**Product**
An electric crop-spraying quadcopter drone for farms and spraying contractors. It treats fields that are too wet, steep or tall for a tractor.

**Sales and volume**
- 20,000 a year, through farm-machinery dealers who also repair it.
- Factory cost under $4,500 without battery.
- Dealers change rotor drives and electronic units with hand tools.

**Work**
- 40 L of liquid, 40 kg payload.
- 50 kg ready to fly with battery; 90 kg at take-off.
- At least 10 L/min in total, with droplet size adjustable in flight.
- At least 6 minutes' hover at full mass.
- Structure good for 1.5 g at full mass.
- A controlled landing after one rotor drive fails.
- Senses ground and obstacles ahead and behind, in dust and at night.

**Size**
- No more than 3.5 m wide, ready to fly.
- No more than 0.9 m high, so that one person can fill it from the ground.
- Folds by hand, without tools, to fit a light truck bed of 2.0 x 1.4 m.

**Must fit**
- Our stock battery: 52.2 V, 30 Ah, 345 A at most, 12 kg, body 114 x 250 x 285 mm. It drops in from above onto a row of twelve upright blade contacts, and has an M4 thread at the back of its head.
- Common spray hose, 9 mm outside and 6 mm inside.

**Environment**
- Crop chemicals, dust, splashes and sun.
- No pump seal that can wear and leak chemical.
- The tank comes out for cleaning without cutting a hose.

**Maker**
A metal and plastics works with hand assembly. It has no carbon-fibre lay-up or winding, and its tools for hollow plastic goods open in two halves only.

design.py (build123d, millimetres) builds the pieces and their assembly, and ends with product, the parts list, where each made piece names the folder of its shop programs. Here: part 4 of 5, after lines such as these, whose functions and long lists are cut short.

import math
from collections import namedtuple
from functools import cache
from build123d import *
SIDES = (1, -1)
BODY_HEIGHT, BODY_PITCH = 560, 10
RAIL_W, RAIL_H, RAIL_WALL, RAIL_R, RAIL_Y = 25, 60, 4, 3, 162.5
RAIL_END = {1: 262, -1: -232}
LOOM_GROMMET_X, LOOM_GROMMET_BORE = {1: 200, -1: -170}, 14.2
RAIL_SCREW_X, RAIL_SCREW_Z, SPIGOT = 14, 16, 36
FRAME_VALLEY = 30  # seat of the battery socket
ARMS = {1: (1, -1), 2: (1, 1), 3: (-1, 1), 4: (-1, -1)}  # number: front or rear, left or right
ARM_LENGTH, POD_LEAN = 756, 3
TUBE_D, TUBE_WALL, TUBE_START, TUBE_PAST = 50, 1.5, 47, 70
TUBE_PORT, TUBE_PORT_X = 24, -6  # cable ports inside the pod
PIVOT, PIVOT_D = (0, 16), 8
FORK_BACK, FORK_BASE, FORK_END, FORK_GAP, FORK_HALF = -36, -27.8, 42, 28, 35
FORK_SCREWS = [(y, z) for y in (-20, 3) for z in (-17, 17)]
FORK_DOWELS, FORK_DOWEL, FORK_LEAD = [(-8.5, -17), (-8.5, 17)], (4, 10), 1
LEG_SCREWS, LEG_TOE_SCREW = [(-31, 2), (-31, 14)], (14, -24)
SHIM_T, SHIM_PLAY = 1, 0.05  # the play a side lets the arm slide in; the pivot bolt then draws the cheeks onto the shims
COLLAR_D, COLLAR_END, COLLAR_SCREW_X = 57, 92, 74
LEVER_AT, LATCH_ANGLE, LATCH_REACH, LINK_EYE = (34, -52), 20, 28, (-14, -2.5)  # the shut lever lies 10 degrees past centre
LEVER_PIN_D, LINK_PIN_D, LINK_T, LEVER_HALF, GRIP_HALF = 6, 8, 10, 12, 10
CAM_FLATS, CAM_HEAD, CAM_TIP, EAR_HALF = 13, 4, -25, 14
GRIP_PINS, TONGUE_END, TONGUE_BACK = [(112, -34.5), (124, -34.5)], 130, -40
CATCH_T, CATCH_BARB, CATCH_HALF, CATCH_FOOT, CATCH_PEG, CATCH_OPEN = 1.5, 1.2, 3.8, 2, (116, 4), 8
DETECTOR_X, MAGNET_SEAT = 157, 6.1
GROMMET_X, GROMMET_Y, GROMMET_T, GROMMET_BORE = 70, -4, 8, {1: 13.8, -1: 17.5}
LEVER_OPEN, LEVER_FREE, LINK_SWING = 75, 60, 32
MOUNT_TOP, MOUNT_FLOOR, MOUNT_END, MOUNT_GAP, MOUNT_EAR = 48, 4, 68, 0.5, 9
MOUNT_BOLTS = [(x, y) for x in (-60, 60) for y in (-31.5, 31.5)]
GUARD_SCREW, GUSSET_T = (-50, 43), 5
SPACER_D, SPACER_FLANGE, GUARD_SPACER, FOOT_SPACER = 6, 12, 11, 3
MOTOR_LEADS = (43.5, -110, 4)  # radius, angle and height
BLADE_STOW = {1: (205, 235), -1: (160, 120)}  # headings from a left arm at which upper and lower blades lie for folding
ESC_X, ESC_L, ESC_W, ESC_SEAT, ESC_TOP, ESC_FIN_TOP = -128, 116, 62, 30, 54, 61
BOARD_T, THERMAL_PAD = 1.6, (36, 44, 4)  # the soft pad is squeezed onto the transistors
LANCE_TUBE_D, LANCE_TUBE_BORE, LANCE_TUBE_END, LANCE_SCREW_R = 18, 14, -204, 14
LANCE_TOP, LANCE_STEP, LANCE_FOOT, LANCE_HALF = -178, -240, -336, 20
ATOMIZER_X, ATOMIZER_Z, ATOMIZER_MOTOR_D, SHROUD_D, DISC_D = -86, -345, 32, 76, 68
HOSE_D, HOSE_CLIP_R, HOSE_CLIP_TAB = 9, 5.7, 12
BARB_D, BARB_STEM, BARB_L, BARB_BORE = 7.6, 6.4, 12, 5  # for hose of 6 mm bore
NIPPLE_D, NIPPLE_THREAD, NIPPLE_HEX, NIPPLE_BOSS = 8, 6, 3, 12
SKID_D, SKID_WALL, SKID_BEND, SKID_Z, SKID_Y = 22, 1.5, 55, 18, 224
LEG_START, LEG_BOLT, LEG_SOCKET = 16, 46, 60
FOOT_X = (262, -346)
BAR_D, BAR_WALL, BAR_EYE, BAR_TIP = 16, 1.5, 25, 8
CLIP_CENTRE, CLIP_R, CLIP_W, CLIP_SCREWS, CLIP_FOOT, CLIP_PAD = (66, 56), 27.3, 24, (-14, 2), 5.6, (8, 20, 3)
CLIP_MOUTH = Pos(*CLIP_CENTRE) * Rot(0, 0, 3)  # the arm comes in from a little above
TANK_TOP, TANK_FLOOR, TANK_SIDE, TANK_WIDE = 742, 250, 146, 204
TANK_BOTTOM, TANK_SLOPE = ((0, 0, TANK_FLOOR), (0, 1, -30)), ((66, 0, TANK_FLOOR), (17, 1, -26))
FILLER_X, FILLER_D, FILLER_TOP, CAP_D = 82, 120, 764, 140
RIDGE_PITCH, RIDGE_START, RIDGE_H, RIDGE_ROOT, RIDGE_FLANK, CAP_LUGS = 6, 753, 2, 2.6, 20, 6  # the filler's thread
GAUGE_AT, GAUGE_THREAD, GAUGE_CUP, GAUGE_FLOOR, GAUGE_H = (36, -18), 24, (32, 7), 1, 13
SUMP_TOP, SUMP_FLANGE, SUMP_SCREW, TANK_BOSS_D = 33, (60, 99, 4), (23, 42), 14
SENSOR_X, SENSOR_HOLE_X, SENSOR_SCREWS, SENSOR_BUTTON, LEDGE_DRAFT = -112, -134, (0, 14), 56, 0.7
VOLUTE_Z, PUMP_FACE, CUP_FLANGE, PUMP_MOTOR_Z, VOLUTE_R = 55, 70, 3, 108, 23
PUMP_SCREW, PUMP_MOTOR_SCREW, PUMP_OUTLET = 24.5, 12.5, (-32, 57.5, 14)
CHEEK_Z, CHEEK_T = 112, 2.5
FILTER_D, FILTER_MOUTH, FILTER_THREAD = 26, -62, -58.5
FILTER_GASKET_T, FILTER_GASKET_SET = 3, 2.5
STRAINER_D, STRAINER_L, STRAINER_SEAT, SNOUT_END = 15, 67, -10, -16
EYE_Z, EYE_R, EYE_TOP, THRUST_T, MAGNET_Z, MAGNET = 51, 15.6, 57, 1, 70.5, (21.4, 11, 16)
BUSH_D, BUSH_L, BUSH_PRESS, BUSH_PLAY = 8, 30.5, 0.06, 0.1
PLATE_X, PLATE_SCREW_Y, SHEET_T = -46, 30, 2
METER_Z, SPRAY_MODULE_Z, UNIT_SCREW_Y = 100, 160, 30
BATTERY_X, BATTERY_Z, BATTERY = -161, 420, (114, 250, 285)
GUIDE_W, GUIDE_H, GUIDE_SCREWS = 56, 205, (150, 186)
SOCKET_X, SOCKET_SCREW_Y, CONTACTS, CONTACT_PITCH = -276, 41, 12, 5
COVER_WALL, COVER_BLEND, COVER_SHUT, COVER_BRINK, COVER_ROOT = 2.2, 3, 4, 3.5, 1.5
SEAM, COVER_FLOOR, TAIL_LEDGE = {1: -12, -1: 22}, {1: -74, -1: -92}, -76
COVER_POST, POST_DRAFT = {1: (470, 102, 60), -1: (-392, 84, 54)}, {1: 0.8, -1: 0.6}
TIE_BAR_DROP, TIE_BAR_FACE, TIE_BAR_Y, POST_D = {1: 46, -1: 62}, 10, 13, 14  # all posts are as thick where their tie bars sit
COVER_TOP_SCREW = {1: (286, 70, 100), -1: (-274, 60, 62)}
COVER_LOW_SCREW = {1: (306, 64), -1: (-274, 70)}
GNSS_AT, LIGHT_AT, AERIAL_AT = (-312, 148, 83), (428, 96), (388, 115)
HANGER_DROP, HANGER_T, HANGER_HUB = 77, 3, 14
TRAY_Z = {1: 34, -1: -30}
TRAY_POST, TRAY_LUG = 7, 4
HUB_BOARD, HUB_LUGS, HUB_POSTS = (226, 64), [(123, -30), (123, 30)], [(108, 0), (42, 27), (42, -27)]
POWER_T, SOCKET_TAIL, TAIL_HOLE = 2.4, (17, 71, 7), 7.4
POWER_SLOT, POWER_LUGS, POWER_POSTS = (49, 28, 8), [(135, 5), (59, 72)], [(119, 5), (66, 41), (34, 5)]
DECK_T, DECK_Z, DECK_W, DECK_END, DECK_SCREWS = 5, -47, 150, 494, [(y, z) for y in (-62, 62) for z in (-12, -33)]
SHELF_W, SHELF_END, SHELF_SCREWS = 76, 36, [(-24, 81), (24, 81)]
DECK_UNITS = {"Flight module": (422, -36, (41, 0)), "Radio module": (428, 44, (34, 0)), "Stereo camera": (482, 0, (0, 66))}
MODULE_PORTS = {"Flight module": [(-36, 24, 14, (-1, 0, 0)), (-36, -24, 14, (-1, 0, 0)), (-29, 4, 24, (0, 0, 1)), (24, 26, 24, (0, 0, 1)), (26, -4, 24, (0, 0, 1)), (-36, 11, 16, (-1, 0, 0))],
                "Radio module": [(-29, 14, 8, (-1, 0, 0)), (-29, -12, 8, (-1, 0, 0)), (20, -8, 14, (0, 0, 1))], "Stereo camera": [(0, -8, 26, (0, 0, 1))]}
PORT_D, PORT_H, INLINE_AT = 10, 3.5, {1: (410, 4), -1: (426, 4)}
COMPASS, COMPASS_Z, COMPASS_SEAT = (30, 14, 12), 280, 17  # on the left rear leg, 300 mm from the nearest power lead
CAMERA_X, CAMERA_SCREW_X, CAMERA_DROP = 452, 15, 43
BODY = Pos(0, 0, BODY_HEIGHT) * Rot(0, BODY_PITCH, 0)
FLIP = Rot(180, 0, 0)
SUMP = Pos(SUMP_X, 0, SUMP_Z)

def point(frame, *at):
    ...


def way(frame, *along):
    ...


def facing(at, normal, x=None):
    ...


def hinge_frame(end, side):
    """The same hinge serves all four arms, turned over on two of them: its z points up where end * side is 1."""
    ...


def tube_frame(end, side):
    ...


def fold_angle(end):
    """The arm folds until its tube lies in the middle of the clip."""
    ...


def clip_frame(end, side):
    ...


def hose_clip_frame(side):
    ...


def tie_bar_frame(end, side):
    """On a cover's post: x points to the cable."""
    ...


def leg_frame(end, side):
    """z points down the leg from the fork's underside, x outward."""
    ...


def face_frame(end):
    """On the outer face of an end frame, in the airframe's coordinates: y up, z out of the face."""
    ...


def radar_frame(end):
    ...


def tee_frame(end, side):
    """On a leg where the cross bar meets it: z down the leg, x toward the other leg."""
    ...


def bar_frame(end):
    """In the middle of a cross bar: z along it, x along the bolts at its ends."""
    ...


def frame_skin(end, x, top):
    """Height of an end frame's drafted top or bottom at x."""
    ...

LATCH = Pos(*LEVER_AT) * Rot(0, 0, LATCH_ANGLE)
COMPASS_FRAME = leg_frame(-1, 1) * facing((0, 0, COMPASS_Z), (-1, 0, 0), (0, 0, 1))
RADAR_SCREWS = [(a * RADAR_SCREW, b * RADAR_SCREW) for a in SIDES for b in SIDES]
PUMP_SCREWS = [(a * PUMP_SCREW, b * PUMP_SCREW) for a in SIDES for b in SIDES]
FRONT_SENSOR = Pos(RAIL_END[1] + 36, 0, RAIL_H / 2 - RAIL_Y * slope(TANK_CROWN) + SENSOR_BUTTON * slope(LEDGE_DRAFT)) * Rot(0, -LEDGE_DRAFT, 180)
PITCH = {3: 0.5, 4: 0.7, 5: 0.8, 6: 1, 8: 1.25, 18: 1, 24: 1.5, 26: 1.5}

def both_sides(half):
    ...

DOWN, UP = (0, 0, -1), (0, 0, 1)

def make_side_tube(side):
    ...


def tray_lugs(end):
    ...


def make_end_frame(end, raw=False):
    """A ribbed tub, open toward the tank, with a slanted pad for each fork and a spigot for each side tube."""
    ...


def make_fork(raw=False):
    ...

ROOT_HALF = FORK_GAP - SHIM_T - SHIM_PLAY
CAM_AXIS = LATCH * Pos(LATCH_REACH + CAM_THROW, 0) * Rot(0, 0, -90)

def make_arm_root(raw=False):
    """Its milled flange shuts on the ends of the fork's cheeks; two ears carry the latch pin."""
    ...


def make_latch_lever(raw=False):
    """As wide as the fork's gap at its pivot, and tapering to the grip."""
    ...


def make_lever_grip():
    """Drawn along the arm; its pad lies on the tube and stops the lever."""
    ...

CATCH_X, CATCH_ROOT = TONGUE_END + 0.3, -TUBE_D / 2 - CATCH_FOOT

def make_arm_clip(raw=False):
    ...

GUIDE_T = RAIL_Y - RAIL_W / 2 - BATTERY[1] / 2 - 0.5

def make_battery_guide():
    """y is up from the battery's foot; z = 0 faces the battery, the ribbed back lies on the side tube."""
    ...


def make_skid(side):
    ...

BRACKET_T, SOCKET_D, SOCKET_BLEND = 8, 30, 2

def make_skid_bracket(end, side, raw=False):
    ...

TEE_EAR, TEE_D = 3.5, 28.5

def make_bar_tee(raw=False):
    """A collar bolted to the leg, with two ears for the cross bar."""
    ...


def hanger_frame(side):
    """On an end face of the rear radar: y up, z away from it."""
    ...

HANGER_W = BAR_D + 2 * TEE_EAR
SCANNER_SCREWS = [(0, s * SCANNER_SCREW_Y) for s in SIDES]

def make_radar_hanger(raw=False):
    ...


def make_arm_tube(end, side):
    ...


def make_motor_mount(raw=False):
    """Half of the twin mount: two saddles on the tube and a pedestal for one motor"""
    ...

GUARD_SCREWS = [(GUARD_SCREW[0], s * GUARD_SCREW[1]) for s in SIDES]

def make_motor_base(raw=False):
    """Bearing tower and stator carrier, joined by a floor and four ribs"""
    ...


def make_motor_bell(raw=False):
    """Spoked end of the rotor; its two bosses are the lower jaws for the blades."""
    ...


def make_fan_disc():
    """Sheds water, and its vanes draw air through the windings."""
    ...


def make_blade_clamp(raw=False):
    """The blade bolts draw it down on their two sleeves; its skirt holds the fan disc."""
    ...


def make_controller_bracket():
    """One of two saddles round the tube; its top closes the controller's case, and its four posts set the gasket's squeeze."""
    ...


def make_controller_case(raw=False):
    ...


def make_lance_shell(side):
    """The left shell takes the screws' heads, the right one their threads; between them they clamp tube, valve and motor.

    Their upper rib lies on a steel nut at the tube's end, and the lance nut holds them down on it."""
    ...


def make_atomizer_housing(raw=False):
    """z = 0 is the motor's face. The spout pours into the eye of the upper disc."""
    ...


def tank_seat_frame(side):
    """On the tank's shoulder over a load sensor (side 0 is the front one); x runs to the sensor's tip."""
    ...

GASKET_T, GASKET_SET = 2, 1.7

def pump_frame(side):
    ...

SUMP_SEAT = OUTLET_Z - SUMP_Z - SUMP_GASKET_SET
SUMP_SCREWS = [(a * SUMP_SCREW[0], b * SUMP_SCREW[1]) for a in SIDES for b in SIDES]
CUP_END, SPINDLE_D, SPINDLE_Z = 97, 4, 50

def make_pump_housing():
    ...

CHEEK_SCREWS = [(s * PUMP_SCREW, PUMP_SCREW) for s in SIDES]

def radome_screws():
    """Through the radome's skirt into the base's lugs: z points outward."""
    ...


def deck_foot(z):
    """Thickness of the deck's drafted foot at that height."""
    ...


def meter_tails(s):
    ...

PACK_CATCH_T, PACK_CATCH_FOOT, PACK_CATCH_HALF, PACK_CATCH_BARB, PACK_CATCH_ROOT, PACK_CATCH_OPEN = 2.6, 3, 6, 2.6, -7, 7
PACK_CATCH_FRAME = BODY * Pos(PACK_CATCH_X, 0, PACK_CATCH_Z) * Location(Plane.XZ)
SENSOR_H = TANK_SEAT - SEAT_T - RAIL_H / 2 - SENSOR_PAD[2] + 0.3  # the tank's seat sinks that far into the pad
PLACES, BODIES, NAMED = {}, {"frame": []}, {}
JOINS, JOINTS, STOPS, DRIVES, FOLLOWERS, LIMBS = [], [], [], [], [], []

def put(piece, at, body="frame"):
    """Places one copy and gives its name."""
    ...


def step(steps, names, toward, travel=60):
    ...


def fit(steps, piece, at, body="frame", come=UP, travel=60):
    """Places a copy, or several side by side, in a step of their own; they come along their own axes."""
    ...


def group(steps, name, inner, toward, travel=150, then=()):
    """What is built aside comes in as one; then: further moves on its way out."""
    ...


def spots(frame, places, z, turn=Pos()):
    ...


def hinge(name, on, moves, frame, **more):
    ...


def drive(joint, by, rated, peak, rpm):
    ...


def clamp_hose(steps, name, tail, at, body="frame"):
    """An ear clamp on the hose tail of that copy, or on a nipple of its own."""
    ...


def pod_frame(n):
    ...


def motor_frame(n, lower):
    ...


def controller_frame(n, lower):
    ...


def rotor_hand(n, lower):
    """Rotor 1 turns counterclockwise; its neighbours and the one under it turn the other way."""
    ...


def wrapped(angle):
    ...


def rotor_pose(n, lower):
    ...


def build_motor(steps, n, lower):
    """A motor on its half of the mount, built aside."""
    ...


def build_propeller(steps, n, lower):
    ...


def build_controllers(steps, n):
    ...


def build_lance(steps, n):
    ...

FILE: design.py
def build_arm(steps, n):
    end, side = ARMS[n]
    arm, at, along, pod, own = f"arm {n}", hinge_frame(end, side), tube_frame(end, side), pod_frame(n), []
    upright = Pos() if end * side > 0 else FLIP
    tube = fit(own, f"Arm tube {n}", along, arm)
    grommet = NAMED["grommet", n] = fit(own, f"{END_NAME[end]} arm grommet", at * Location(Plane.YZ.offset(GROMMET_X)), arm, DOWN)
    root = fit(own, "Arm root", at, arm, (-1, 0, 0))
    for turn in (Pos(), FLIP):
        fit(own, "Button screw M5x8", at * turn * Pos(COLLAR_SCREW_X, 0, 31), arm)
    plug = fit(own, "Tube plug", along * facing((ARM_LENGTH + TUBE_PAST, 0, 0), (1, 0, 0)), arm)
    JOINS.extend([[tube, root, "glue"], [plug, tube, "press"], [grommet, tube, "press"]])
    for lower in (0, 1):
        build_motor(own, n, lower)
    saddle = along * Pos(ARM_LENGTH, 0, 0)
    fit(own, "Screw M5x25", spots(saddle, MOUNT_BOLTS, MOUNT_EAR), arm, travel=30)
    fit(own, "Lock nut M5", spots(saddle, MOUNT_BOLTS, -MOUNT_EAR, FLIP), arm, travel=20)
    build_controllers(own, n)
    for z in (-ROOT_HALF - SHIM_T, ROOT_HALF):
        JOINS.append([fit(own, "Hinge shim", at * Pos(0, 0, z), arm, UP if z > 0 else DOWN), root, "glue"])
    shim = JOINS[-1][0]
    group(steps, arm, own, way(at, 1, 0, 0), 100)
    fit(steps, "Pivot bolt", at * Pos(*PIVOT) * upright * Pos(0, 0, FORK_HALF), travel=100)
    fit(steps, "Lock nut M8", at * Pos(*PIVOT) * upright * FLIP * Pos(0, 0, FORK_HALF + BRACKET_T), travel=20)
    NAMED["detector", n] = fit(steps, "Arm detector", at * facing((DETECTOR_X, 0, 0), (0, -1, 0), (1, 0, 0)), arm)
    catch = fit(steps, "Safety catch", at, arm, (0, -1, 0))
    JOINS.extend([[NAMED["detector", n], tube, "glue"], [catch, tube, "glue"]])
    latch, own = at * LATCH, []
    lever = fit(own, "Latch lever", latch, f"lever {n}")
    link = fit(own, "Latch link", latch * Pos(0, 0, -LINK_T / 2), f"link {n}", (0, 1, 0))
    grip = fit(own, "Lever grip", at, f"lever {n}", (1, 0, 0))
    pins = [fit(own, "Link pin", latch * Pos(*LINK_EYE, -LEVER_HALF), f"lever {n}"), *fit(own, "Grip pin", spots(at, GRIP_PINS, -GRIP_HALF), f"lever {n}")]
    magnet = fit(own, "Lever magnet", at * facing((DETECTOR_X, -34.5, 0), (0, 1, 0)), f"lever {n}")
    JOINS.extend([*([pin, lever, "press"] for pin in pins), [magnet, grip, "glue"]])
    group(steps, f"latch {n}", own, way(at, 0, -1, 0), 40)
    pin = at * Pos(*LEVER_AT) * upright
    fit(steps, "Lever pin", pin * Pos(0, 0, FORK_HALF), travel=90)
    fit(steps, "E-clip", pin * FLIP * Pos(0, 0, FORK_HALF + 0.12), come=(-1, 0, 0), travel=12)
    cam = fit(steps, "Latch pin", at * CAM_AXIS, arm)
    fit(steps, "Lock nut M6", at * CAM_AXIS * FLIP * Pos(0, 0, EAR_HALF), arm, travel=30)
    fold, fork = fold_angle(end), NAMED["fork", n]
    hinge(f"fold {n}", "frame", arm, at * Pos(*PIVOT), range=[0, fold], after=before_folding(n), holds_by=[shim, fork])
    hinge(f"lever {n}", "frame", f"lever {n}", latch * FLIP, range=[0, LEVER_OPEN], after={f"catch {n}": CATCH_OPEN}, holds_by=[catch, lever])
    hinge(f"link {n}", f"lever {n}", f"link {n}", latch * Pos(*LINK_EYE), range=[0, LINK_SWING])
    FOLLOWERS.append({"joint": f"link {n}", "between": [link, cam], "pushed": True})
    LIMBS.append({"name": f"catch {n}", "of": catch, "box": [[TONGUE_END - 3, TONGUE_BACK - 6, -5], [CATCH_X + 3, CATCH_ROOT - 0.8, 5]],
                  "at": point(at, CATCH_X + CATCH_T / 2, CATCH_ROOT - 0.8, 0), "axis": way(at, *UP), "range": [0, CATCH_OPEN]})
    STOPS.extend([{"joint": f"fold {n}", "at": 0, "between": [root, fork]}, {"joint": f"lever {n}", "at": 0, "between": [grip, tube]}])


def stowed(n):
    """Rotor and blade angles that lay each pair of an arm's blades together."""
    (end, side), angles = ARMS[n], {}
    for lower, heading in enumerate(BLADE_STOW[end]):
        hub, lags = rotor_pose(n, lower)
        angles |= {f"blade {n + 4 * lower}{k}": s * 91 - lag for k, s, lag in zip("ab", SIDES, lags)}
        angles[f"rotor {n + 4 * lower}"] = wrapped(side * heading - 90 - hub)
    return angles


def before_folding(n):
    """The blades are laid back, and the front arms fold first."""
    end, side = ARMS[n]
    other = next(k for k, arm in ARMS.items() if arm == (-end, side))
    first = {} if end > 0 else {f"lever {other}": LEVER_FREE, f"fold {other}": fold_angle(1)}
    return stowed(n) | stowed(other) | first | {f"lever {n}": LEVER_FREE}


def close_pod(steps, n):
    arm, pod = f"arm {n}", pod_frame(n)
    for turn in (Pos(), FLIP):
        fit(steps, "Pod guard", pod * turn, arm, (0, 1, 0), 80)
    seats = {s: [pod * facing((x, s * (GUSSET_T / 2 + 0.05), z), (0, s, 0)) for x, z in GUARD_SCREWS] for s in SIDES}
    for s in SIDES:
        fit(steps, "Guard spacer", seats[s], arm, travel=70)
    for s, piece in zip(SIDES, ("Button screw M4x35", "Lock nut M4")):
        fit(steps, piece, [at * Pos(0, 0, GUARD_SPACER) for at in seats[s]], arm, travel=100)
    for lower in (0, 1):
        build_propeller(steps, n, lower)
    if ARMS[n][0] < 0:
        build_lance(steps, n)


END_NAME, SIDE_NAME = {1: "Front", -1: "Rear"}, {1: "left", -1: "right"}


def build_frame(steps):
    NAMED["frame", 1] = fit(steps, "Front frame", BODY)
    for side in SIDES:
        own, at = [], BODY * Pos(0, side * RAIL_Y, 0)
        tube = NAMED["side tube", side] = fit(own, f"Side tube {SIDE_NAME[side]}", at)
        JOINS.append([fit(own, "Lead grommet", at * Pos(SENSOR_HOLE_X, 0, RAIL_H / 2), travel=20), tube, "snap"])
        for end, x in LOOM_GROMMET_X.items():
            NAMED["loom grommet", end, side] = fit(own, "Loom grommet", at * Location(Plane.YZ.offset(x - GROMMET_T / 2)), come=(0, 0, end), travel=80)
            JOINS.append([NAMED["loom grommet", end, side], tube, "glue"])
        group(steps, f"{SIDE_NAME[side]} side tube", own, way(BODY, -1, 0, 0), 60)
    NAMED["frame", -1] = fit(steps, "Rear frame", BODY, come=(-1, 0, 0))
    for side in SIDES:
        outer = side * (RAIL_Y + RAIL_W / 2)
        JOINS.extend([NAMED["side tube", side], NAMED["frame", end], "glue"] for end in SIDES)  # epoxy fills the spigots' draft
        fit(steps, "Button screw M6x10", [BODY * facing((RAIL_END[end] - end * RAIL_SCREW_X, outer, s * RAIL_SCREW_Z), (0, side, 0)) for end in SIDES for s in SIDES])
        NAMED["hose clip", side] = fit(steps, "Hose clip", hose_clip_frame(side), come=(1, 0, 0))
        fit(steps, "Button screw M4x8", hose_clip_frame(side) * facing((2.4, -HOSE_CLIP_TAB, 0), (1, 0, 0)))
        guide = facing((BATTERY_X, side * (RAIL_Y - RAIL_W / 2 - GUIDE_T), BATTERY_Z), (0, -side, 0), (side, 0, 0))
        NAMED["guide", side] = fit(steps, "Battery guide", guide)
        fit(steps, "Button screw M4x8", spots(guide, [(0, y) for y in GUIDE_SCREWS], 4 - GUIDE_T))
    for side, at in ((1, Pos(SENSOR_X, RAIL_Y, RAIL_H / 2)), (-1, Pos(SENSOR_X, -RAIL_Y, RAIL_H / 2)), (0, FRONT_SENSOR)):
        NAMED["load sensor", side] = fit(steps, "Load sensor", BODY * at, come=UP if side else (1, 0, 0))
        fit(steps, "Button screw M4x12", spots(BODY * at, [(x, 0) for x in SENSOR_SCREWS], 8), travel=80)
        NAMED["tank pad", side] = fit(steps, "Tank pad", BODY * at * Pos(SENSOR_BUTTON, 0, SENSOR_H))
        JOINS.append([NAMED["tank pad", side], NAMED["load sensor", side], "glue"])
    for n, (end, side) in ARMS.items():
        at, clip = hinge_frame(end, side), clip_frame(end, side)
        dowels = fit(steps, "Fork dowel", [at * facing((FORK_BACK - FORK_DOWEL[1] / 2, y, z), (1, 0, 0)) for y, z in FORK_DOWELS])
        JOINS.extend([dowel, NAMED["frame", end], "press"] for dowel in dowels)
        NAMED["fork", n] = fit(steps, "Hinge fork", at, come=(1, 0, 0))
        fit(steps, "Screw M6x16", [at * facing((FORK_BASE, y, z), (1, 0, 0)) for y, z in FORK_SCREWS], travel=100)
        NAMED["clip", n] = fit(steps, "Arm clip", clip, come=(1, 0, 0))
        for s in SIDES:
            rubber = fit(steps, "Clip pad", clip * CLIP_MOUTH * facing((7, s * CLIP_R, 0), (0, -s, 0), (1, 0, 0)), travel=10)
            JOINS.append([rubber, NAMED["clip", n], "glue"])
        fit(steps, "Screw M4x10", [clip * facing((CLIP_FOOT, y, 0), (1, 0, 0)) for y in CLIP_SCREWS])


def build_radar(own, end):
    at, name = radar_frame(end), f"{END_NAME[end].lower()} radar"
    scanner = [put("Radar motor", at * Pos(0, 0, 3)), put("Radar array", at * Pos(0, 0, 3), name)]
    step(own, scanner, way(at, *UP))
    if end < 0:
        fit(own, "Radar hanger", hanger_frame(1))
    fit(own, "Button screw M4x8" if end > 0 else "Button screw M4x12", spots(at, SCANNER_SCREWS, -HANGER_T * (end < 0), FLIP), travel=40)
    fit(own, f"{END_NAME[end]} radome", at, travel=130)
    for screw in radome_screws():
        fit(own, "Tapping screw 2.9x9.5", at * screw, travel=20)
    NAMED["radar", end] = scanner[0]
    hinge(name, "frame", name, at * Pos(0, 0, 20))
    drive(name, scanner, 0.05, 0.1, 900)


def build_landing_gear(steps):
    for side in SIDES:
        own = []
        NAMED["skid", side] = fit(own, f"Skid {SIDE_NAME[side]}", Pos())
        feet = [(x, side * SKID_Y) for x in FOOT_X]
        fit(own, "Skid foot", spots(Pos(), feet, SKID_Z), come=DOWN)
        fit(own, "Foot spacer", spots(Pos(), feet, SKID_Z - SKID_D / 2, FLIP))
        fit(own, "Button screw M4x32", spots(Pos(), feet, SKID_Z - SKID_D / 2 - FOOT_SPACER, FLIP))
        fit(own, "Lock nut M4", spots(Pos(), feet, SKID_Z + SKID_D / 2), travel=15)
        for end in SIDES:
            leg, tee = leg_frame(end, side), tee_frame(end, side)
            fit(own, "Bar tee", tee, come=DOWN, travel=400)
            fit(own, "Button screw M4x35", tee * facing((0, side * TEE_D / 2, 0), (0, side, 0)))
            fit(own, "Lock nut M4", tee * facing((0, -side * TEE_D / 2, 0), (0, -side, 0)), travel=15)
            fit(own, f"{END_NAME[end]} skid bracket {SIDE_NAME[side]}", leg, come=DOWN)
            fit(own, "Button screw M5x40", leg * facing((SOCKET_D / 2 + 0.05, 0, LEG_BOLT), (1, 0, 0)))
            fit(own, "Lock nut M5", leg * facing((-SOCKET_D / 2 - 0.05, 0, LEG_BOLT), (-1, 0, 0)), travel=15)
        group(steps, f"{SIDE_NAME[side]} skid", own, DOWN, 80)
        for end in SIDES:
            for piece, places in (("Screw M5x16", LEG_SCREWS), ("Screw M5x14", [LEG_TOE_SCREW])):
                fit(steps, piece, spots(hinge_frame(end, side), places, -end * side * (FORK_HALF + BRACKET_T), FLIP if end * side > 0 else Pos()), travel=20)
    NAMED["compass"] = fit(steps, "Compass", COMPASS_FRAME, travel=20)
    fit(steps, "Button screw M4x35", COMPASS_FRAME * Pos(0, 0, COMPASS_SEAT), travel=40)
    fit(steps, "Lock nut M4", COMPASS_FRAME * Pos(0, 0, -SKID_D / 2) * FLIP, travel=15)
    own = []
    fit(own, "Radar base", radar_frame(-1))
    build_radar(own, -1)
    fit(own, "Radar hanger", hanger_frame(-1))
    fit(own, "Tapping screw 4.2x13", spots(hanger_frame(-1), SCANNER_SCREWS, HANGER_T))
    fit(own, "Rear cross bar", bar_frame(-1), travel=300)
    fit(own, "Button screw M4x32", [hanger_frame(s) * facing((s * HANGER_W / 2, HANGER_DROP, HANGER_HUB / 2), (s, 0, 0)) for s in SIDES])
    fit(own, "Lock nut M4", [hanger_frame(s) * facing((-s * HANGER_W / 2, HANGER_DROP, HANGER_HUB / 2), (-s, 0, 0)) for s in SIDES])
    group(steps, "rear radar", own, way(bar_frame(-1), 0, 1, 0) * -math.copysign(1, way(bar_frame(-1), 0, 1, 0).Z), 40)
    fit(steps, "Front cross bar", bar_frame(1), come=(0, -1, 0), travel=30)
    for end in SIDES:
        tees = [(tee_frame(end, s), s) for s in SIDES]
        fit(steps, "Button screw M4x32", [tee * facing((BAR_EYE, s * HANGER_W / 2, 0), (0, s, 0)) for tee, s in tees], travel=35)
        fit(steps, "Lock nut M4", [tee * facing((BAR_EYE, -s * HANGER_W / 2, 0), (0, -s, 0)) for tee, s in tees], travel=20)


def board_frame(end):
    return BODY * face_frame(end) * Pos(0, TRAY_Z[end], TRAY_POST)


def build_electronics(steps):
    for end, name, screws in ((1, "Hub", HUB_POSTS), (-1, "Power", POWER_POSTS)):
        own, board = [], board_frame(end)
        fit(own, f"{name} tray", board * Pos(0, 0, -TRAY_POST))
        NAMED["board", end] = fit(own, f"{name} board", board)
        fit(own, "Tapping screw 2.9x8", spots(board, both_sides(screws), BOARD_T if end > 0 else POWER_T))
        if end < 0:
            socket = fit(own, "Battery socket", BODY, come=(1, 0, 0))
            JOINS.append([socket, NAMED["board", end], "solder"])
        group(steps, f"{name.lower()} board", own, way(board, *UP), 60)
        fit(steps, "Screw M4x10", spots(BODY * face_frame(end), tray_lugs(end), TRAY_LUG))
    fit(steps, "Screw M4x10", spots(BODY, [(SOCKET_X, s * SOCKET_SCREW_Y) for s in SIDES], FRAME_VALLEY + 6))
    own, face = [], BODY * face_frame(1)
    fit(own, "Nose deck", BODY)
    at = BODY * Pos(CAMERA_X, 0, DECK_Z)
    camera = NAMED["camera"] = [put("Camera yoke", at), put("Camera head", at * Pos(0, 0, -CAMERA_DROP), "camera")]
    step(own, camera, way(at, *DOWN))
    fit(own, "Screw M3x8", spots(at, [(s * CAMERA_SCREW_X, 0) for s in SIDES], -3, FLIP), travel=15)
    hinge("camera tilt", "frame", "camera", at * facing((0, 0, -CAMERA_DROP), (0, 1, 0)), range=[-25, 90 - BODY_PITCH])
    drive("camera tilt", camera, 0.05, 0.1, 15)
    group(steps, "nose deck", own, way(face, *UP))
    fit(steps, "Button screw M4x12", [face * Pos(y, z, deck_foot(z - 2)) for y, z in DECK_SCREWS], travel=35)
    for piece, (x, y, (dx, dy)) in DECK_UNITS.items():
        at = BODY * Pos(x, y, DECK_Z + DECK_T)
        NAMED[piece] = fit(steps, piece, at)
        NAMED["nose units"] = fit(steps, "Screw M3x8", spots(at, [(s * dx, s * dy) for s in SIDES], 3))[0]


def build_front_radar(steps):
    """It overhangs the nose's plugs and ties, so it comes after them."""
    own, face = [], BODY * face_frame(1)
    fit(own, "Radar shelf", radar_frame(1))
    fit(own, "Radar base", radar_frame(1))
    fit(own, "Button screw M4x8", spots(radar_frame(1), RADAR_SCREWS, 3))
    build_radar(own, 1)
    group(steps, "front radar", own, way(face, *UP))
    fit(steps, "Button screw M4x12", spots(face, SHELF_SCREWS, DECK_T), travel=15)


def studded(own, piece, at):
    """A unit whose stud passes a cover, with its nut inside."""
    name = fit(own, piece, at, travel=30)
    fit(own, "Thin nut M10", at * Pos(0, 0, -COVER_WALL) * FLIP, travel=15)
    return name


def build_cover(steps, end, half):
    name, own = f"{'Nose' if end > 0 else 'Tail'} {'top' if half > 0 else 'bottom'} cover", []
    turn = Pos() if half > 0 else FLIP
    NAMED["cover", end, half] = fit(own, name, BODY)
    for side in SIDES:
        if half < 0:
            NAMED["tie bar", end, side] = fit(own, "Tie bar", tie_bar_frame(end, side), travel=70)
            JOINS.append([NAMED["tie bar", end, side], NAMED["cover", end, half], "glue"])
        if (end, half) == (-1, 1):
            NAMED["gnss", side] = studded(own, "Positioning antenna", BODY * Pos(GNSS_AT[0], side * GNSS_AT[1], GNSS_AT[2]))
        if (end, half) == (1, -1):
            for piece, (x, y) in (("Spotlight", LIGHT_AT), ("Radio antenna", AERIAL_AT)):
                NAMED[piece, side] = studded(own, piece, BODY * Pos(x, side * y, COVER_FLOOR[1]) * FLIP)
    if (end, half) == (-1, 1):
        JOINS.append([fit(own, "Socket seal", BODY * Pos(SOCKET_X, 0, COVER_TOP_SCREW[-1][2])), NAMED["cover", end, half], "glue"])
    if (end, half) == (1, -1):
        group(steps, name.lower(), own, way(BODY, 0.5, 0, -1), 8, [way(BODY, *move) for move in ((0, 0, -42), (36, 0, 0), (0, 0, -24), (210, 0, 0))])  # past the camera's lens and over the cross bar
    else:
        group(steps, name.lower(), own, UP if end > 0 else way(BODY, 0, 0, half), 200 if half > 0 else 110)
    x, y = (COVER_TOP_SCREW if half > 0 else COVER_LOW_SCREW)[end][:2]
    fit(steps, "Button screw M4x8", spots(BODY, [(x, s * y) for s in SIDES], frame_skin(end, x, half > 0) + half * 2.6, turn), travel=30)
    if half > 0:
        fit(steps, "Tapping screw 3.5x13", spots(BODY, [(COVER_POST[end][0], s * COVER_POST[end][1]) for s in SIDES], COVER_POST[end][2] - 3, FLIP), travel=160)


PLATE_FRAME = SUMP * facing((PLATE_X, 0, 0), (-1, 0, 0), (0, -1, 0))
GAUGE_LEAD = Vector(0, 1, 0).cross(Vector(TANK_SLOPE[1])).normalized()  # down the sloping floor
GAUGE_FRAME = facing(TANK_SLOPE[0], TANK_SLOPE[1], -GAUGE_LEAD) * Pos(*GAUGE_AT)


def build_tank(steps):
    own, parts = [], []
    tank = NAMED["tank"] = fit(own, "Tank", Pos())
    JOINS.append([fit(own, "Gauge cup", GAUGE_FRAME), tank, "weld"])
    feet = [SUMP * Pos(x, y, SUMP_TOP) * Rot(0, 0, 180 * (y < 0)) for x, y in SUMP_SCREWS]
    JOINS.extend([boss, tank, "weld"] for boss in fit(own, "Tank boss", feet, come=DOWN))
    for side in (*SIDES, 0):
        seat = fit(own, "Side tank seat" if side else "Front tank seat", tank_seat_frame(side), come=(0, side, -1) if side else (-1, 0, -1))
        JOINS.extend([[seat, tank, "weld"], [seat, NAMED["tank pad", side], "rests"]])
    NAMED["gauge"] = fit(own, "Level gauge", GAUGE_FRAME)
    sump = fit(parts, "Sump", SUMP)
    fit(parts, "Sump gasket", SUMP * Pos(0, 0, SUMP_SEAT))
    for k, side in enumerate(SIDES, 1):
        at, name, wet, dry, moulded = SUMP * pump_frame(side), f"pump {k}", [], [], []
        cup = fit(wet, "Pump cup", at)
        spindle = fit(wet, "Pump spindle", at * Pos(0, 0, SPINDLE_Z), come=DOWN)
        fit(wet, "Pump O-ring", at * Pos(0, 0, PUMP_FACE + 0.8), come=DOWN)
        magnet, impeller = (fit(moulded, piece, at, f"impeller {k}", DOWN) for piece in ("Impeller magnet", "Impeller"))
        bush = fit(moulded, "Impeller bush", at * Pos(0, 0, EYE_TOP + THRUST_T + BUSH_PLAY), f"impeller {k}", DOWN)
        group(wet, f"impeller {k}", moulded, way(at, *DOWN), 60)
        fit(wet, "Thrust washer", at * Pos(0, 0, EYE_TOP), come=DOWN)
        JOINS.append([fit(parts, "Pump eye", at), sump, "weld"])
        group(parts, f"wet end {k}", wet, way(at, *UP), 40)
        fit(dry, "Pump housing", at)
        motor = [put("Pump motor", at * Pos(0, 0, PUMP_MOTOR_Z)), put("Pump shaft", at * Pos(0, 0, PUMP_MOTOR_Z), name)]
        step(dry, motor, way(at, *UP))
        fit(dry, "Button screw M3x8", spots(at, [(s * PUMP_MOTOR_SCREW, 0) for s in SIDES], PUMP_MOTOR_Z - 3, FLIP))
        ring = fit(dry, "Drive magnet", at, name, DOWN)
        group(parts, f"pump drive {k}", dry, way(at, *UP), 50)
        upright = at * Rot(0, 0, 90 + 90 * side)
        fit(parts, "Screw M4x20", spots(upright, [(x, -y) for x, y in CHEEK_SCREWS], PUMP_FACE + CUP_FLANGE + 4))
        fit(parts, "Pump cheek", upright, travel=80)
        fit(parts, "Screw M4x55", spots(upright, CHEEK_SCREWS, CHEEK_Z))
        fit(parts, "Lock nut M4", spots(at, PUMP_SCREWS, PUMP_FACE - 5.08, FLIP), travel=15)
        x, y, z = PUMP_OUTLET
        clamp_hose(parts, ("pump outlet", side), None, SUMP * facing((x - NIPPLE_HEX, side * y, z), (-1, 0, 0), (0, side, 0)))
        JOINS.extend([[spindle, cup, "press"], [impeller, magnet, "overmould"], [bush, impeller, "press"], [ring, motor[1], "press"]])
        NAMED["pump", side] = motor[0]
        hinge(name, "frame", name, at * Pos(0, 0, PUMP_MOTOR_Z))
        hinge(f"impeller {k}", "frame", f"impeller {k}", at * Pos(0, 0, PUMP_FACE))
        drive(name, motor, 0.1, 0.25, 9000)
    knob = SUMP * facing((FILTER_MOUTH - FILTER_GASKET_SET, 0, 0), (-1, 0, 0))
    filter_parts = []
    fit(filter_parts, "Filter knob", knob)
    fit(filter_parts, "Filter gasket", knob * FLIP, travel=80)
    group(own, "sump", parts, DOWN, 40)
    fit(own, "Screw M5x12", spots(SUMP, SUMP_SCREWS, SUMP_TOP - SUMP_FLANGE[2] - 0.05, FLIP), travel=80)
    parts = []
    fit(parts, "Meter plate", PLATE_FRAME)
    for piece, y in (("Flow meter", METER_Z), ("Spray module", SPRAY_MODULE_Z)):
        NAMED[piece] = fit(parts, piece, PLATE_FRAME * Pos(0, y, SHEET_T))
        fit(parts, "Button screw M4x8", spots(PLATE_FRAME, [(s * UNIT_SCREW_Y, y) for s in SIDES], 0, FLIP))
    for side in SIDES:
        inlet, outlet = (PLATE_FRAME * Pos(0, METER_Z, SHEET_T) * tail for tail in meter_tails(-side))
        clamp_hose(parts, ("meter inlet", side), NAMED["Flow meter"], inlet)
        fit(parts, "Union nut", outlet, travel=25)
        NAMED["meter outlet", side] = port(NAMED["Flow meter"], "fitting", outlet, (0, 0, BARB_L), UP)
    group(own, "meter", parts, way(PLATE_FRAME, *UP), 90)
    fit(own, "Tapping screw 4.2x16", spots(PLATE_FRAME, [(s * PLATE_SCREW_Y, 0) for s in SIDES], SHEET_T))
    fit(own, "Strainer", SUMP * facing((STRAINER_SEAT, 0, 0), (-1, 0, 0)), travel=90)
    group(own, "filter", filter_parts, way(knob, *UP), 90)
    fit(own, "Cap gasket", Pos(FILLER_X, 0, FILLER_TOP))
    parts, at = [], Pos(FILLER_X, 0, FILLER_TOP + GASKET_SET)
    cap = fit(parts, "Tank cap", at, "cap")
    JOINS.append([fit(parts, "Vent valve", at, "cap", DOWN, 20), cap, "snap"])
    group(own, "cap", parts, UP, 4 * RIDGE_PITCH)
    own[-1] |= {"lead": RIDGE_PITCH, "at": [FILLER_X, 0, FILLER_TOP]}
    group(steps, "tank", own, UP, 12, [Vector(-34, 0, 110), Vector(0, 0, 400)])  # its chest tucks under the front frame
    JOINTS.append({"name": "cap", "type": "screw", "on": "frame", "moves": "cap", "at": [FILLER_X, 0, FILLER_TOP], "axis": UP, "pitch": RIDGE_PITCH, "range": [0, 1080], "comes_out": True})

def build_battery(steps):
    fit(steps, "Battery", Pos(BATTERY_X, 0, BATTERY_Z), "battery", travel=380)
    catch = put("Battery catch", PACK_CATCH_FRAME, "battery")
    steps.append({"put": [catch], "path": [way(BODY, -10, 0, 0), way(BODY, 0, 0, 60)]})
    fit(steps, "Button screw M4x8", PACK_CATCH_FRAME * facing((-PACK_CATCH_FOOT, 0, 0), (-1, 0, 0)), "battery", travel=20)
    LIMBS.append({"name": "battery catch", "of": catch, "box": [[-15, -45, -PACK_CATCH_HALF - 1], [PACK_CATCH_BARB + 1, PACK_CATCH_ROOT, PACK_CATCH_HALF + 1]],
                  "at": point(PACK_CATCH_FRAME, -PACK_CATCH_T / 2, PACK_CATCH_ROOT, 0), "axis": way(PACK_CATCH_FRAME, *DOWN), "range": [0, PACK_CATCH_OPEN]})
    JOINTS.append({"name": "battery", "type": "slide", "on": "frame", "moves": "battery", "at": [BATTERY_X, 0, BATTERY_Z], "axis": UP, "range": [0, 380], "comes_out": True,
                   "after": {"battery catch": PACK_CATCH_OPEN}, "holds_by": "hand"})  # it is lifted out by its handle, and drops back on the guides' ledges


def build():
    steps = []
    build_frame(steps)
    build_landing_gear(steps)
    build_electronics(steps)
    for n in ARMS:
        build_arm(steps, n)
    build_tank(steps)
    for end in SIDES:
        build_cover(steps, end, -1)
    build_front_radar(steps)
    for end in SIDES:
        build_cover(steps, end, 1)
    for n in ARMS:
        close_pod(steps, n)
    build_battery(steps)
    return steps


# ---------------------------------------------------------------- wiring
# VBAT  52 V (59 V full) from the battery, which has its own fuse and switch: battery socket, power board, one plug an arm, eight controllers.
#       A motor takes 40 A without end and 80 A for seconds, an arm twice that; the flight module holds the sum to 345 A. The silicone leads bear 200 C and warm by 40 K.
#       Each of the ten boards has a surge diode, which conducts from about 70 V; converters, capacitors and transistors are 75 to 100 V parts.
# VARM  52 V behind a 2.5 A fuse a rear arm, on the power board: atomizer and valve, by the arm's cable.
# VAUX  52 V behind a 10 A fuse on the power board, by link P to the hub board; there VSPRAY (5 A fuse) feeds the spray module, VLIGHT (2 A) the spotlights.
# VFLIGHT  12 V 3.5 A from a converter of its own on the hub board: the flight module, and through it radio and cameras.
# VSENSOR  12 V behind a 2.5 A fuse, from a second converter: both radars, the compass and the arm detectors.
# The flight module commands each controller by its own PWM pair into an optocoupler. The motor bus (CAN, 250 kbit/s, ended on hub and power board) reports and stands by.
# Radars, compass and spray module have a second bus, AUX, which is ended in the rear radar and the spray module.
# The hub board reads detectors and load sensors, and switches valves, atomizers and lights; the spray module runs pumps, flow meter and level gauge.
# The battery's button cuts every drive; an open arm latch raises a warning.

HARNESSES = []
MOTOR_AMPS = 40
BUS, AUX = ("CANH", "CANL"), ("AUXH", "AUXL")
LINK_P = ("VAUX", "VAUX", "VSENSOR", "GND", "GND", "VOLTS")
LINK_S = (*BUS, "PWM3", "PWM7", "GND", "PWM4", "PWM8", "GND", "DET3", "DET4", "SPIN3", "SPIN4", "OPEN3", "OPEN4")
FLIGHT_LEAD = ("VFLIGHT", "GND", *BUS, *AUX, *(f"PWM{k}" for k in range(1, 9)))
COLOURS = {net: colour for colour, nets in {"black": "GND U V W", "red": "VBAT VAUX VARM3 VARM4 VSPRAY VLIGHT", "orange": "+12V +3V3 VFLIGHT VSENSOR", "yellow": "CANH AUXH", "green": "CANL AUXL"}.items()
           for net in nets.split()}
ARM_PLUG = {"by": "XT90 2", "amps": 110, "mm2": 16}  # 8 mm contacts, 200 A for 30 s
FEED_PLUG, MOTOR_PLUG = ({"by": by, "amps": 55, "mm2": 6} for by in ("XT60 2", "MR60 3"))  # 5 mm contacts, 100 A for 30 s
AHEAD, BACK = (1, 0, 0), (-1, 0, 0)


def harness(name, after, ends, runs, holds=None, wires=(), cables=()):
    HARNESSES.append({"name": name, "after": after, "ends": ends, "holds": holds or {}, "runs": runs, "wires": list(wires), "cables": list(cables)})


def socket(end, ref, **more):
    return {"board": NAMED["board", end], "ref": f"J{ref}", **more}


def port(copy, by, frame, at, out, **more):
    return {"on": copy, "by": by, "at": point(frame, *at), "out": way(frame, *out), **more}


def hold(frame, at, along, **more):
    return {"at": point(frame, *at), "along": way(frame, *along).normalized(), **more}


def led(frame, *places):
    return [point(frame, *at) for at in places]


def covered(cover, *via):
    return {"via": via, "cover": cover}


def strands(nets, a, b, size="AWG26", amps=0.1, first=1, to=1):
    """One wire a net, from pin first of a and pin to of b onward."""
    return [[net, f"{a}.{first + k}", f"{b}.{to + k}", f"{size} {COLOURS.get(net, 'white')}", amps] for k, net in enumerate(nets)]


def cable(kind, d, a, b, nets=(), amps=0.1):
    cores = [[net, str(k), str(k), COLOURS.get(net, "white"), amps if k < 3 else 0.1] for k, net in enumerate(nets, 1)]
    return {"kind": kind, "d": d, "from": a, "to": b, **({"cores": cores} if cores else {})}


def hose(a, b, colour="white"):
    return cable(f"{colour} reinforced silicone hose 9x6", HOSE_D, a, b)


def sided(side, *places):
    """Points of the airframe's left side, or their mirror images."""
    return led(BODY, *((x, side * y, z) for x, y, z in places))


def wire_arm(n):
    end, side = ARMS[n]
    at, pod, tube = hinge_frame(end, side), pod_frame(n), tube_frame(end, side) * Pos(ARM_LENGTH, 0, 0)
    ends = {"detector": port(NAMED["detector", n], "JST GH 3", at, (DETECTOR_X, 3 - TUBE_D / 2, 0), (0, 1, 0)),
            "signal": socket(end, n + (2 if end > 0 else 5), fitted_in_place=True), "latch": socket(end, n + (4 if end > 0 else 7), fitted_in_place=True)}
    holds = {"root": hold(at, (GROMMET_X + GROMMET_T / 2, GROMMET_Y, 0), AHEAD, by=NAMED["grommet", n]), "stem": hold(at, (DETECTOR_X - 30, 0, 0), AHEAD), "pod": hold(tube, (-62, 0, 0), AHEAD)}
    if end > 0:
        x, z = INLINE_AT[side]
        ends["power"] = {**ARM_PLUG, "mates": f"Loom {SIDE_NAME[-side]}.arm", "at": point(BODY, x, 0, z), "out": way(BODY, 0, side, 0), "row": way(BODY, *UP)}
        runs = [["power", 90 if side > 0 else 78, *sided(side, (x + 12, 48, z + 4)), "cover"], ["signal", 148, *sided(side, (385, 70, 54), (432, 54, 32)), "cover"], ["latch", 160, *sided(side, (385, 48, 56), (435, 48, 34)), "cover"]]
        loop = sided(side, (432, 130, 22), (395, 128, 12))
    else:
        ends["power"] = socket(end, n + 1, **ARM_PLUG)
        runs = [["power", 58, *sided(side, (-362, 52, -8)), "cover"], ["signal", 125, *sided(side, (-336, 92, -24), (-354, 50, -30)), "cover"], ["latch", 110, *sided(side, (-334, 70, -30), (-358, 46, -28)), "cover"]]
        loop = sided(side, (-368, 108, -8))
    holds["cover"] = hold(tie_bar_frame(end, side), (TIE_BAR_FACE + 7.5, end * side * TIE_BAR_Y, 0), (0, -end * side, 0), tie=NAMED["tie bar", end, side], after=f"@{'nose' if end > 0 else 'tail'} bottom cover")
    runs += [covered("braid", "cover", 297, *loop, *led(at, (-22, -75, 0), (-12, -35, 0), (8, -14, 0), (42, -8, 0)), "root"), covered("tape", "root", 53.5, "stem", 573, "pod"), ["stem", 95, "detector"]]
    wires, cables = strands(("VSENSOR", "GND", f"DET{n}"), "latch", "detector"), []
    for lower in (0, 1):
        case, board = controller_frame(n, lower), NAMED["controller", n, lower]
        ends |= {f"feed {lower}": {"board": board, "ref": "J1", "out": way(case, *AHEAD), "fitted_in_place": True, **FEED_PLUG},
                 f"bus {lower}": {"board": board, "ref": "J3", "out": way(case, *AHEAD), "by": "JST GH 4"}}
        holds[f"port {lower}"] = hold(case, (TUBE_PORT_X - ESC_X, -2, TUBE_D / 2), (0, -0.2, 1))
        runs += [["pod", 70, point(case, 108, 0, 6), f"port {lower}", 68, point(case, 106, -12, 44), f"feed {lower}"], [f"port {lower}", 75, point(case, 104, 0, 42), f"bus {lower}"]]
        wires += strands(("GND", "VBAT"), "power", f"feed {lower}", "AWG10 silicone", MOTOR_AMPS)
        cores = zip((*BUS, f"PWM{n + 4 * lower}>PWM", "GND>RETURN"), ("yellow", "green", "white", "black"))
        cables.append(cable("4x0.08 screened twisted-pair cable", 3.2, "signal", f"bus {lower}") | {"cores": [[net, str(k + 4 * lower), str(k), colour, 0.1] for k, (net, colour) in enumerate(cores, 1)]})
        motor = motor_frame(n, lower) * Rot(0, 0, MOTOR_LEADS[1])
        harness(f"Motor {n + 4 * lower}", f"@arm {n}", {"motor": port(NAMED["stator", n, lower], "lead", motor, (MOTOR_LEADS[0], 0, MOTOR_LEADS[2]), DOWN, row=way(motor, 0, 1, 0), pitch=5.6),
                                                      "controller": {"board": board, "ref": "J2", "out": way(case, *AHEAD), **MOTOR_PLUG}},
                [["motor", 74, point(case, 104, 22, 44), "controller"]], wires=strands("UVW", "motor", "controller", "AWG10 silicone", MOTOR_AMPS))
    if end < 0:
        valve, motor = NAMED["valve", n], pod * Pos(ATOMIZER_X, 0, ATOMIZER_Z)
        ends |= {"meter": NAMED["meter outlet", side] | {"after": "@tank"}, "inlet": NAMED["valve inlet", n],
                 "coil": port(valve, "JST PH 2", pod, (-10, 0, LANCE_STEP + 6), UP, row=way(pod, 0, 1, 0)), "atomizer": port(NAMED["atomizer", n], "JST PH 3", motor, (0, 0, 40), UP)}
        holds |= {"lance": hold(pod, (0, 0, LANCE_TUBE_END - 4), DOWN), "rail": hold(hose_clip_frame(side), (HOSE_CLIP_R, 0, 0), (0, 0, side), by=NAMED["hose clip", side])}
        runs += [["meter", 329, (-90, side * 122, 345), (-84, side * 134, 450), (-108, side * 168, 508), "rail", 228, *sided(side, (-236, 200, 2)), *led(at, (-28, 18, 0), (-10, -2, 0), (20, -2, 0)), "root"],
                 covered("tape", "pod", 250, *led(pod, (-22, 0, 0), (0, 0, -45), (0, 0, -120)), "lance"), ["lance", 14, "inlet"], ["lance", 30, "coil"], ["lance", 140, *led(pod, (-35, 0, -222), (-75, 0, -270)), "atomizer"]]
        wires += strands((f"VARM{n}", "GND", f"SPIN{n}"), "signal", "atomizer", amps=1.7, first=9) + strands((f"VARM{n}", f"VALVE{n}"), "signal", "coil", first=12)
        cables.append(hose("meter", "inlet"))
        harness(f"Lance hose {n - 2}", NAMED["lance screws", n], {"valve": NAMED["valve outlet", n], "spout": NAMED["spout", n]}, [["valve", 80, "spout"]], cables=[hose("valve", "spout")])
    harness(f"Arm {n}", f"@arm {n}", ends, runs, holds, wires, cables)


def wire_side_tube(side):
    """Power for the front arm of the other side, a link, an antenna lead, and the cable to compass and rear radar (left) or the spray module (right).

    The loom is drawn through the bare tube; the slit grommets are put round it outside and pushed in from the two open ends."""
    left, (x, z), plugged = side > 0, INLINE_AT[-side], NAMED["nose units"]
    ends = {"battery": socket(-1, 3 if left else 2, **ARM_PLUG), "tail link": socket(-1, 6 if left else 7), "nose link": socket(1, 1 if left else 2), "hub": socket(1, 10 if left else 12),
            "arm": {**ARM_PLUG, "mates": f"Arm {1 if left else 2}.power", "at": point(BODY, x, 0, z), "out": way(BODY, 0, side, 0), "row": way(BODY, *UP)},
            "antenna": port(NAMED["gnss", side], "SMA", BODY, (GNSS_AT[0], side * GNSS_AT[1], GNSS_AT[2] - 10), DOWN), "receiver": module_port("Flight module", "SMA", 0 if left else 1)}
    ends = {name: end | {"after": "@tail top cover" if name == "antenna" else plugged} for name, end in ends.items()}
    holds = {"tail": hold(BODY, (-312, side * 106, 31), (5, side, 0)), "nose": hold(BODY, (334, side * 98, -22), (5, -side * 2, 0))}
    holds |= {name: hold(BODY, (LOOM_GROMMET_X[end], side * RAIL_Y, 0), AHEAD, by=NAMED["loom grommet", end, side], after=NAMED["loom grommet", end, side])
              for name, end in (("front", 1), ("slot", -1))}
    runs = [["battery", 180, *sided(side, (-365, 22, 12), (-378, 60, 32), (-350, 96, 33)), "tail"], ["tail link", 100, *sided(side, (-344, 82, 4), (-346, 98, 26)), "tail"],
            ["antenna", 135, *sided(side, (-325, 138, 52), (-365, 125, 48), (-345, 106, 40)), "tail"],
            covered("braid", "tail", 162, *sided(side, (-288, 111, 30), (-250, 126, 16), (-214, 151, 3)), "slot", 370.3, "front", 160, *sided(side, (244, 151, -4), (282, 122, -16)), "nose"),
            ["nose", 145 if left else 130, *sided(side, (x - 25, 78, z / 2 - 8), (x - 3, 45, z)), "arm"], ["nose", 105, *sided(side, (368, 84, -5), (372, 66, 20)), "nose link"],
            ["nose", 135, *sided(side, (370, 92, -5), (384, 98, 25), (368, 98, 48)), "hub"], ["nose", 130 if left else 60, *sided(side, (352, 82, -26), (356, 30 if left else 68, -30)), "receiver"]]
    wires = strands(("GND", "VBAT"), "battery", "arm", "AWG6 silicone", 2 * MOTOR_AMPS)
    cables = [cable("coax RG178", 1.8, "antenna", "receiver")]
    if left:
        leg, bar = leg_frame(-1, side), bar_frame(-1)
        rise = SKID_D / 2 + COMPASS[2] / 2
        ends["compass"] = port(NAMED["compass"], "M8 4", COMPASS_FRAME, (-COMPASS[0] / 2, 0, rise), BACK, after=plugged)
        holds["leg"] = hold(leg, (-SKID_D / 2 - 2.4, 0, 130), UP, tie=NAMED["skid", side], after=plugged)
        runs.append(["slot", 230, *sided(side, (-205, 152, -8), (-222, 139, -40), (-250, 148, -100)), "leg", 110, "compass"])
        wires += [wire for k, net in enumerate(LINK_P, 1) for wire in strands([net], "tail link", "nose link", "AWG22", 3 if k % 3 else 0.1, k, k)]
        cables.append(cable("4x0.14 screened twisted-pair cable", 4.4, "hub", "compass", ("VSENSOR", "GND", *AUX), 1))
        lead("Rear radar", "@rear radar", port(NAMED["compass"], "lead", COMPASS_FRAME, (COMPASS[0] / 2, 0, rise), AHEAD), port(NAMED["radar", -1], "M8 4", radar_frame(-1), (0, 0, 0), DOWN),
             cables[-1] | {"from": "a", "to": "b"}, 195, bar.position + Vector(25, 165, -20), bar.position + Vector(8, 135, -68))
    else:
        ends["spray"] = port(NAMED["Spray module"], "M8 4", PLATE_FRAME, (60, SPRAY_MODULE_Z + 8, 14), AHEAD, after="@tank")
        holds["guide"] = hold(Pos(), (BATTERY_X - GUIDE_W / 2 - 3, -138, 470), DOWN, by="tape", on=NAMED["guide", side], after=plugged)
        runs.append(["slot", 175, *sided(side, (-205, 152, -8), (-215, 139, -45)), "guide", 235, (-175, -145, 395), (-115, -150, 376), "spray"])
        cables.append(cable("14x0.08 screened twisted-pair cable", 4.8, "tail link", "nose link", LINK_S))
        cables.append(cable("4x0.34 screened twisted-pair cable", 5.6, "hub", "spray", ("VSPRAY", "GND", *AUX), 4))
    harness(f"Loom {SIDE_NAME[side]}", NAMED["side tube", side], ends, runs, holds, wires, cables)


def module_port(name, by, k):
    x, y, z, out = MODULE_PORTS[name][k]
    return port(NAMED[name], by, BODY * Pos(*DECK_UNITS[name][:2], DECK_Z + DECK_T), tuple(Vector(x, y, z) + Vector(out) * PORT_H), out)


def lead(name, after, a, b, kind, *via, **more):
    """A single cable from a to b."""
    harness(name, after, {"a": a, "b": b}, [["a", *via, "b"]], cables=[kind], **more)


def wire_nose():
    unit_cable = cable("4x0.14 cable", 3.6, "a", "b", ("VSENSOR", "GND", *AUX), 1)
    lead("Flight module", NAMED["nose units"], module_port("Flight module", "lead", 2), socket(1, 13), cable("14x0.14 cable", 5, "a", "b", FLIGHT_LEAD, 2.1), 60)
    lead("Front radar", "@front radar", port(NAMED["radar", 1], "lead", radar_frame(1), (0, 0, 0), DOWN), socket(1, 9), unit_cable, 125, *led(BODY, (376, 18, 60), (364, 38, 30)))
    data = cable("USB cable", 3, "a", "b") | {"amps": 0.5}
    lead("Radio", NAMED["nose units"], module_port("Radio module", "lead", 2), module_port("Flight module", "JST GH 6", 3), data, 80, *led(BODY, (440, 14, 8)))
    lead("Stereo camera", NAMED["nose units"], module_port("Stereo camera", "lead", 0), module_port("Flight module", "JST GH 6", 4), data, 85, *led(BODY, (464, -24, 14)))
    lead("Tilting camera", NAMED["nose units"], port(NAMED["camera"][0], "lead", BODY, (CAMERA_X - 12, -21, DECK_Z - 12), BACK), module_port("Flight module", "JST GH 6", 5), data, 135, *led(BODY, (378, -28, -62), (357, -32, -44)))
    for k, side in enumerate(SIDES):
        stud = COVER_FLOOR[1] + 10
        lead(f"Radio antenna {k + 1}", "@nose bottom cover", port(NAMED["Radio antenna", side], "lead", BODY, (AERIAL_AT[0], side * AERIAL_AT[1], stud), UP), module_port("Radio module", "SMA", k),
             cable("coax RG178", 1.8, "a", "b"), 195 if k else 90, *sided(side, (386, 104, -38), (372, 80, -33), *([(366, 20, -18), (362, -22, -26)] if k else [])))
        harness(f"Spotlight {k + 1}", "@nose bottom cover", {"lamp": port(NAMED["Spotlight", side], "lead", BODY, (LIGHT_AT[0], side * LIGHT_AT[1], stud), UP), "hub": socket(1, 8 - k)},
                [covered("twisted", "lamp", 138, *sided(side, (410, 102, -32), (370, 108, -18), (354, 100, 12)), "hub")], wires=strands(("VLIGHT", f"LIGHT{2 - k}"), "lamp", "hub", "AWG24", 0.4))
    ends = {"hub": socket(1, 11, fitted_in_place=True), "front": port(NAMED["load sensor", 0], "lead", BODY * FRONT_SENSOR, (7, -9, 4), (0, -1, 0))}
    holds = {"middle": hold(BODY, (276, 45, 14), (0, 1, 0)), "window": hold(BODY, (292, 92, -8), (2, 0, -1))}
    runs = [["front", 45, "middle", 65, *led(BODY, (276, 80, 4)), "window", 155, *led(BODY, (324, 88, -16), (345, 76, -4), (362, 42, 40)), "hub"]]
    for side, name in SIDE_NAME.items():
        ends[name] = port(NAMED["load sensor", side], "JST GH 4", BODY, (SENSOR_X - 8, side * RAIL_Y, RAIL_H / 2 + 5), BACK, row=(0, 1, 0))
        across = [(274, 90, 10), (274, 0, 8)] if side < 0 else []
        runs.append(covered("twisted", name, 632 if across else 502, *sided(side, (SENSOR_HOLE_X, RAIL_Y, 28), (SENSOR_X, RAIL_Y, 17), (215, RAIL_Y, 17), (252, 148, 11), (272, 120, 10), *across), "middle" if across else "window"))
    harness("Load sensors", "@hub board", ends, runs, holds, [w for k, name in enumerate(("left", "right", "front")) for w in strands(("+3V3", "GND", "LOADP", "LOADN"), name, "hub", to=1 + 4 * k)])


def wire_tank():
    module, meter = PLATE_FRAME * Pos(0, SPRAY_MODULE_Z, SHEET_T), PLATE_FRAME * Pos(0, METER_Z, SHEET_T)
    sensor = cable("4x0.14 cable", 3.6, "a", "b", ("+12V", "GND", *AUX))
    for k, side in enumerate(SIDES, 1):
        lead(f"Pump hose {k}", "@filter", NAMED["pump outlet", side], NAMED["meter inlet", side], hose("a", "b", "black"), 70)
        lead(f"Pump {k}", "@filter", port(NAMED["pump", side], "lead", SUMP, (-21, side * (PUMP_MOTOR_Z + 25), 0), BACK), port(NAMED["Spray module"], "M8 4", module, (-side * 60, -8, 12), (-side, 0, 0)),
             cable("4x0.25 cable", 4.6, "a", "b", ("VSPRAY", "GND", *AUX), 2), 200, (-82, side * 133, 240), (-86, side * 130, 325))
    lead("Flow meter", "@filter", port(NAMED["Flow meter"], "lead", meter, (52, 10, 38), UP), port(NAMED["Spray module"], "M5 4", module, (54, 0, 24), UP), sensor, 95, point(meter, 53, 34, 74))
    lead("Level gauge", "@filter", port(NAMED["gauge"], "lead", Pos(), tuple(point(GAUGE_FRAME, 0, 0, GAUGE_H - 3) + GAUGE_LEAD * 14.4), tuple(GAUGE_LEAD)), port(NAMED["Spray module"], "M5 4", module, (-54, 0, 24), UP), sensor,
         140, (30, 50, 244), "floor", 225, (-100, 74, 254), point(meter, -50, 0, 70), holds={"floor": hold(Pos(), (-26, 70, TANK_FLOOR + 0.1), BACK, by="tape", on=NAMED["tank"])})


def wire():
    for side in SIDES:
        wire_side_tube(side)
    for n in ARMS:
        wire_arm(n)
    wire_nose()
    wire_tank()
    return HARNESSES


# ---------------------------------------------------------------- the product


def made(name, material, finish, **more):
    return {name: {"folder": name.lower().replace(" ", "_"), "material": material, "finish": finish, **more}}


def unit(name, material, finish, grams, **more):
    return {"bought": name, "material": material, "finish": finish, "grams": grams, **more}


def thread(male, d, pitch, start, end):
    return {"male": male, "d": d, "pitch": pitch, "from": start, "to": end}


def tapped(d, places, depth):
    return [thread(False, d, PITCH[d], (x, y, 0), (x, y, depth)) for x, y in places]


def bolt_thread(pin, length):
    return thread(True, math.ceil(pin.d), PITCH[math.ceil(pin.d)], (0, 0, -pin.length), (0, 0, length - pin.length))


def running(turns):
    """All that turns while it sprays."""
    return ({f"rotor {n + 4 * lower}": 360 * turns * rotor_hand(n, lower) for n in ARMS for lower in (0, 1)}
            | {f"{name} {k}": 360 * turns * (-1) ** k for name in ("atomizer", "pump", "impeller") for k in (1, 2)} | {"front radar": 120 * turns, "rear radar": 120 * turns})


def show(turns=3):
    spread = {f"blade {n + 4 * lower}{k}": -lag for n in ARMS for lower in (0, 1) for k, lag in zip("ab", rotor_pose(n, lower)[1])}
    laid = {joint: angle + running(turns).get(joint, 0) for n in ARMS for joint, angle in stowed(n).items()}
    return [{"move": running(1) | spread | {"camera tilt": 75}, "seconds": 1.3, "steady": True}, {"move": running(turns), "seconds": 2, "steady": True},
            {"move": laid | {"camera tilt": 0} | {f"catch {n}": CATCH_OPEN for n in ARMS}, "seconds": 1}, {"move": {f"lever {n}": LEVER_FREE for n in ARMS}, "seconds": 0.5},
            *({"move": {f"fold {n}": fold_angle(end) for n in ARMS if ARMS[n][0] == end}, "seconds": 1.2} for end in SIDES)]


if __name__ == "__main__":
    order = build()
    front_frame = make_end_frame(1)
    rear_frame = make_end_frame(-1)
    side_tube_left = make_side_tube(1)
    skid_left = make_skid(1)
    front_skid_bracket_left = make_skid_bracket(1, 1)
    rear_skid_bracket_left = make_skid_bracket(-1, 1)
    lance_shell_left = make_lance_shell(1)
    side_tube_right = make_side_tube(-1)
    skid_right = make_skid(-1)
    front_skid_bracket_right = make_skid_bracket(1, -1)
    rear_skid_bracket_right = make_skid_bracket(-1, -1)
    lance_shell_right = make_lance_shell(-1)
    arm_tube_1 = make_arm_tube(*ARMS[1])
    arm_tube_2 = make_arm_tube(*ARMS[2])
    arm_tube_3 = make_arm_tube(*ARMS[3])
    arm_tube_4 = make_arm_tube(*ARMS[4])
    hinge_fork = make_fork()
    arm_root = make_arm_root()
    latch_lever = make_latch_lever()
    motor_mount = make_motor_mount()
    motor_base = make_motor_base()
    blade_clamp = make_blade_clamp()
    motor_bell = make_motor_bell()
    controller_case = make_controller_case()
    lever_grip = make_lever_grip()
    arm_clip = make_arm_clip()
    battery_guide = make_battery_guide()
    bar_tee = make_bar_tee()
    radar_hanger = make_radar_hanger()
    fan_disc = make_fan_disc()
    controller_bracket = make_controller_bracket()
    atomizer_housing = make_atomizer_housing()
    pump_housing = make_pump_housing()
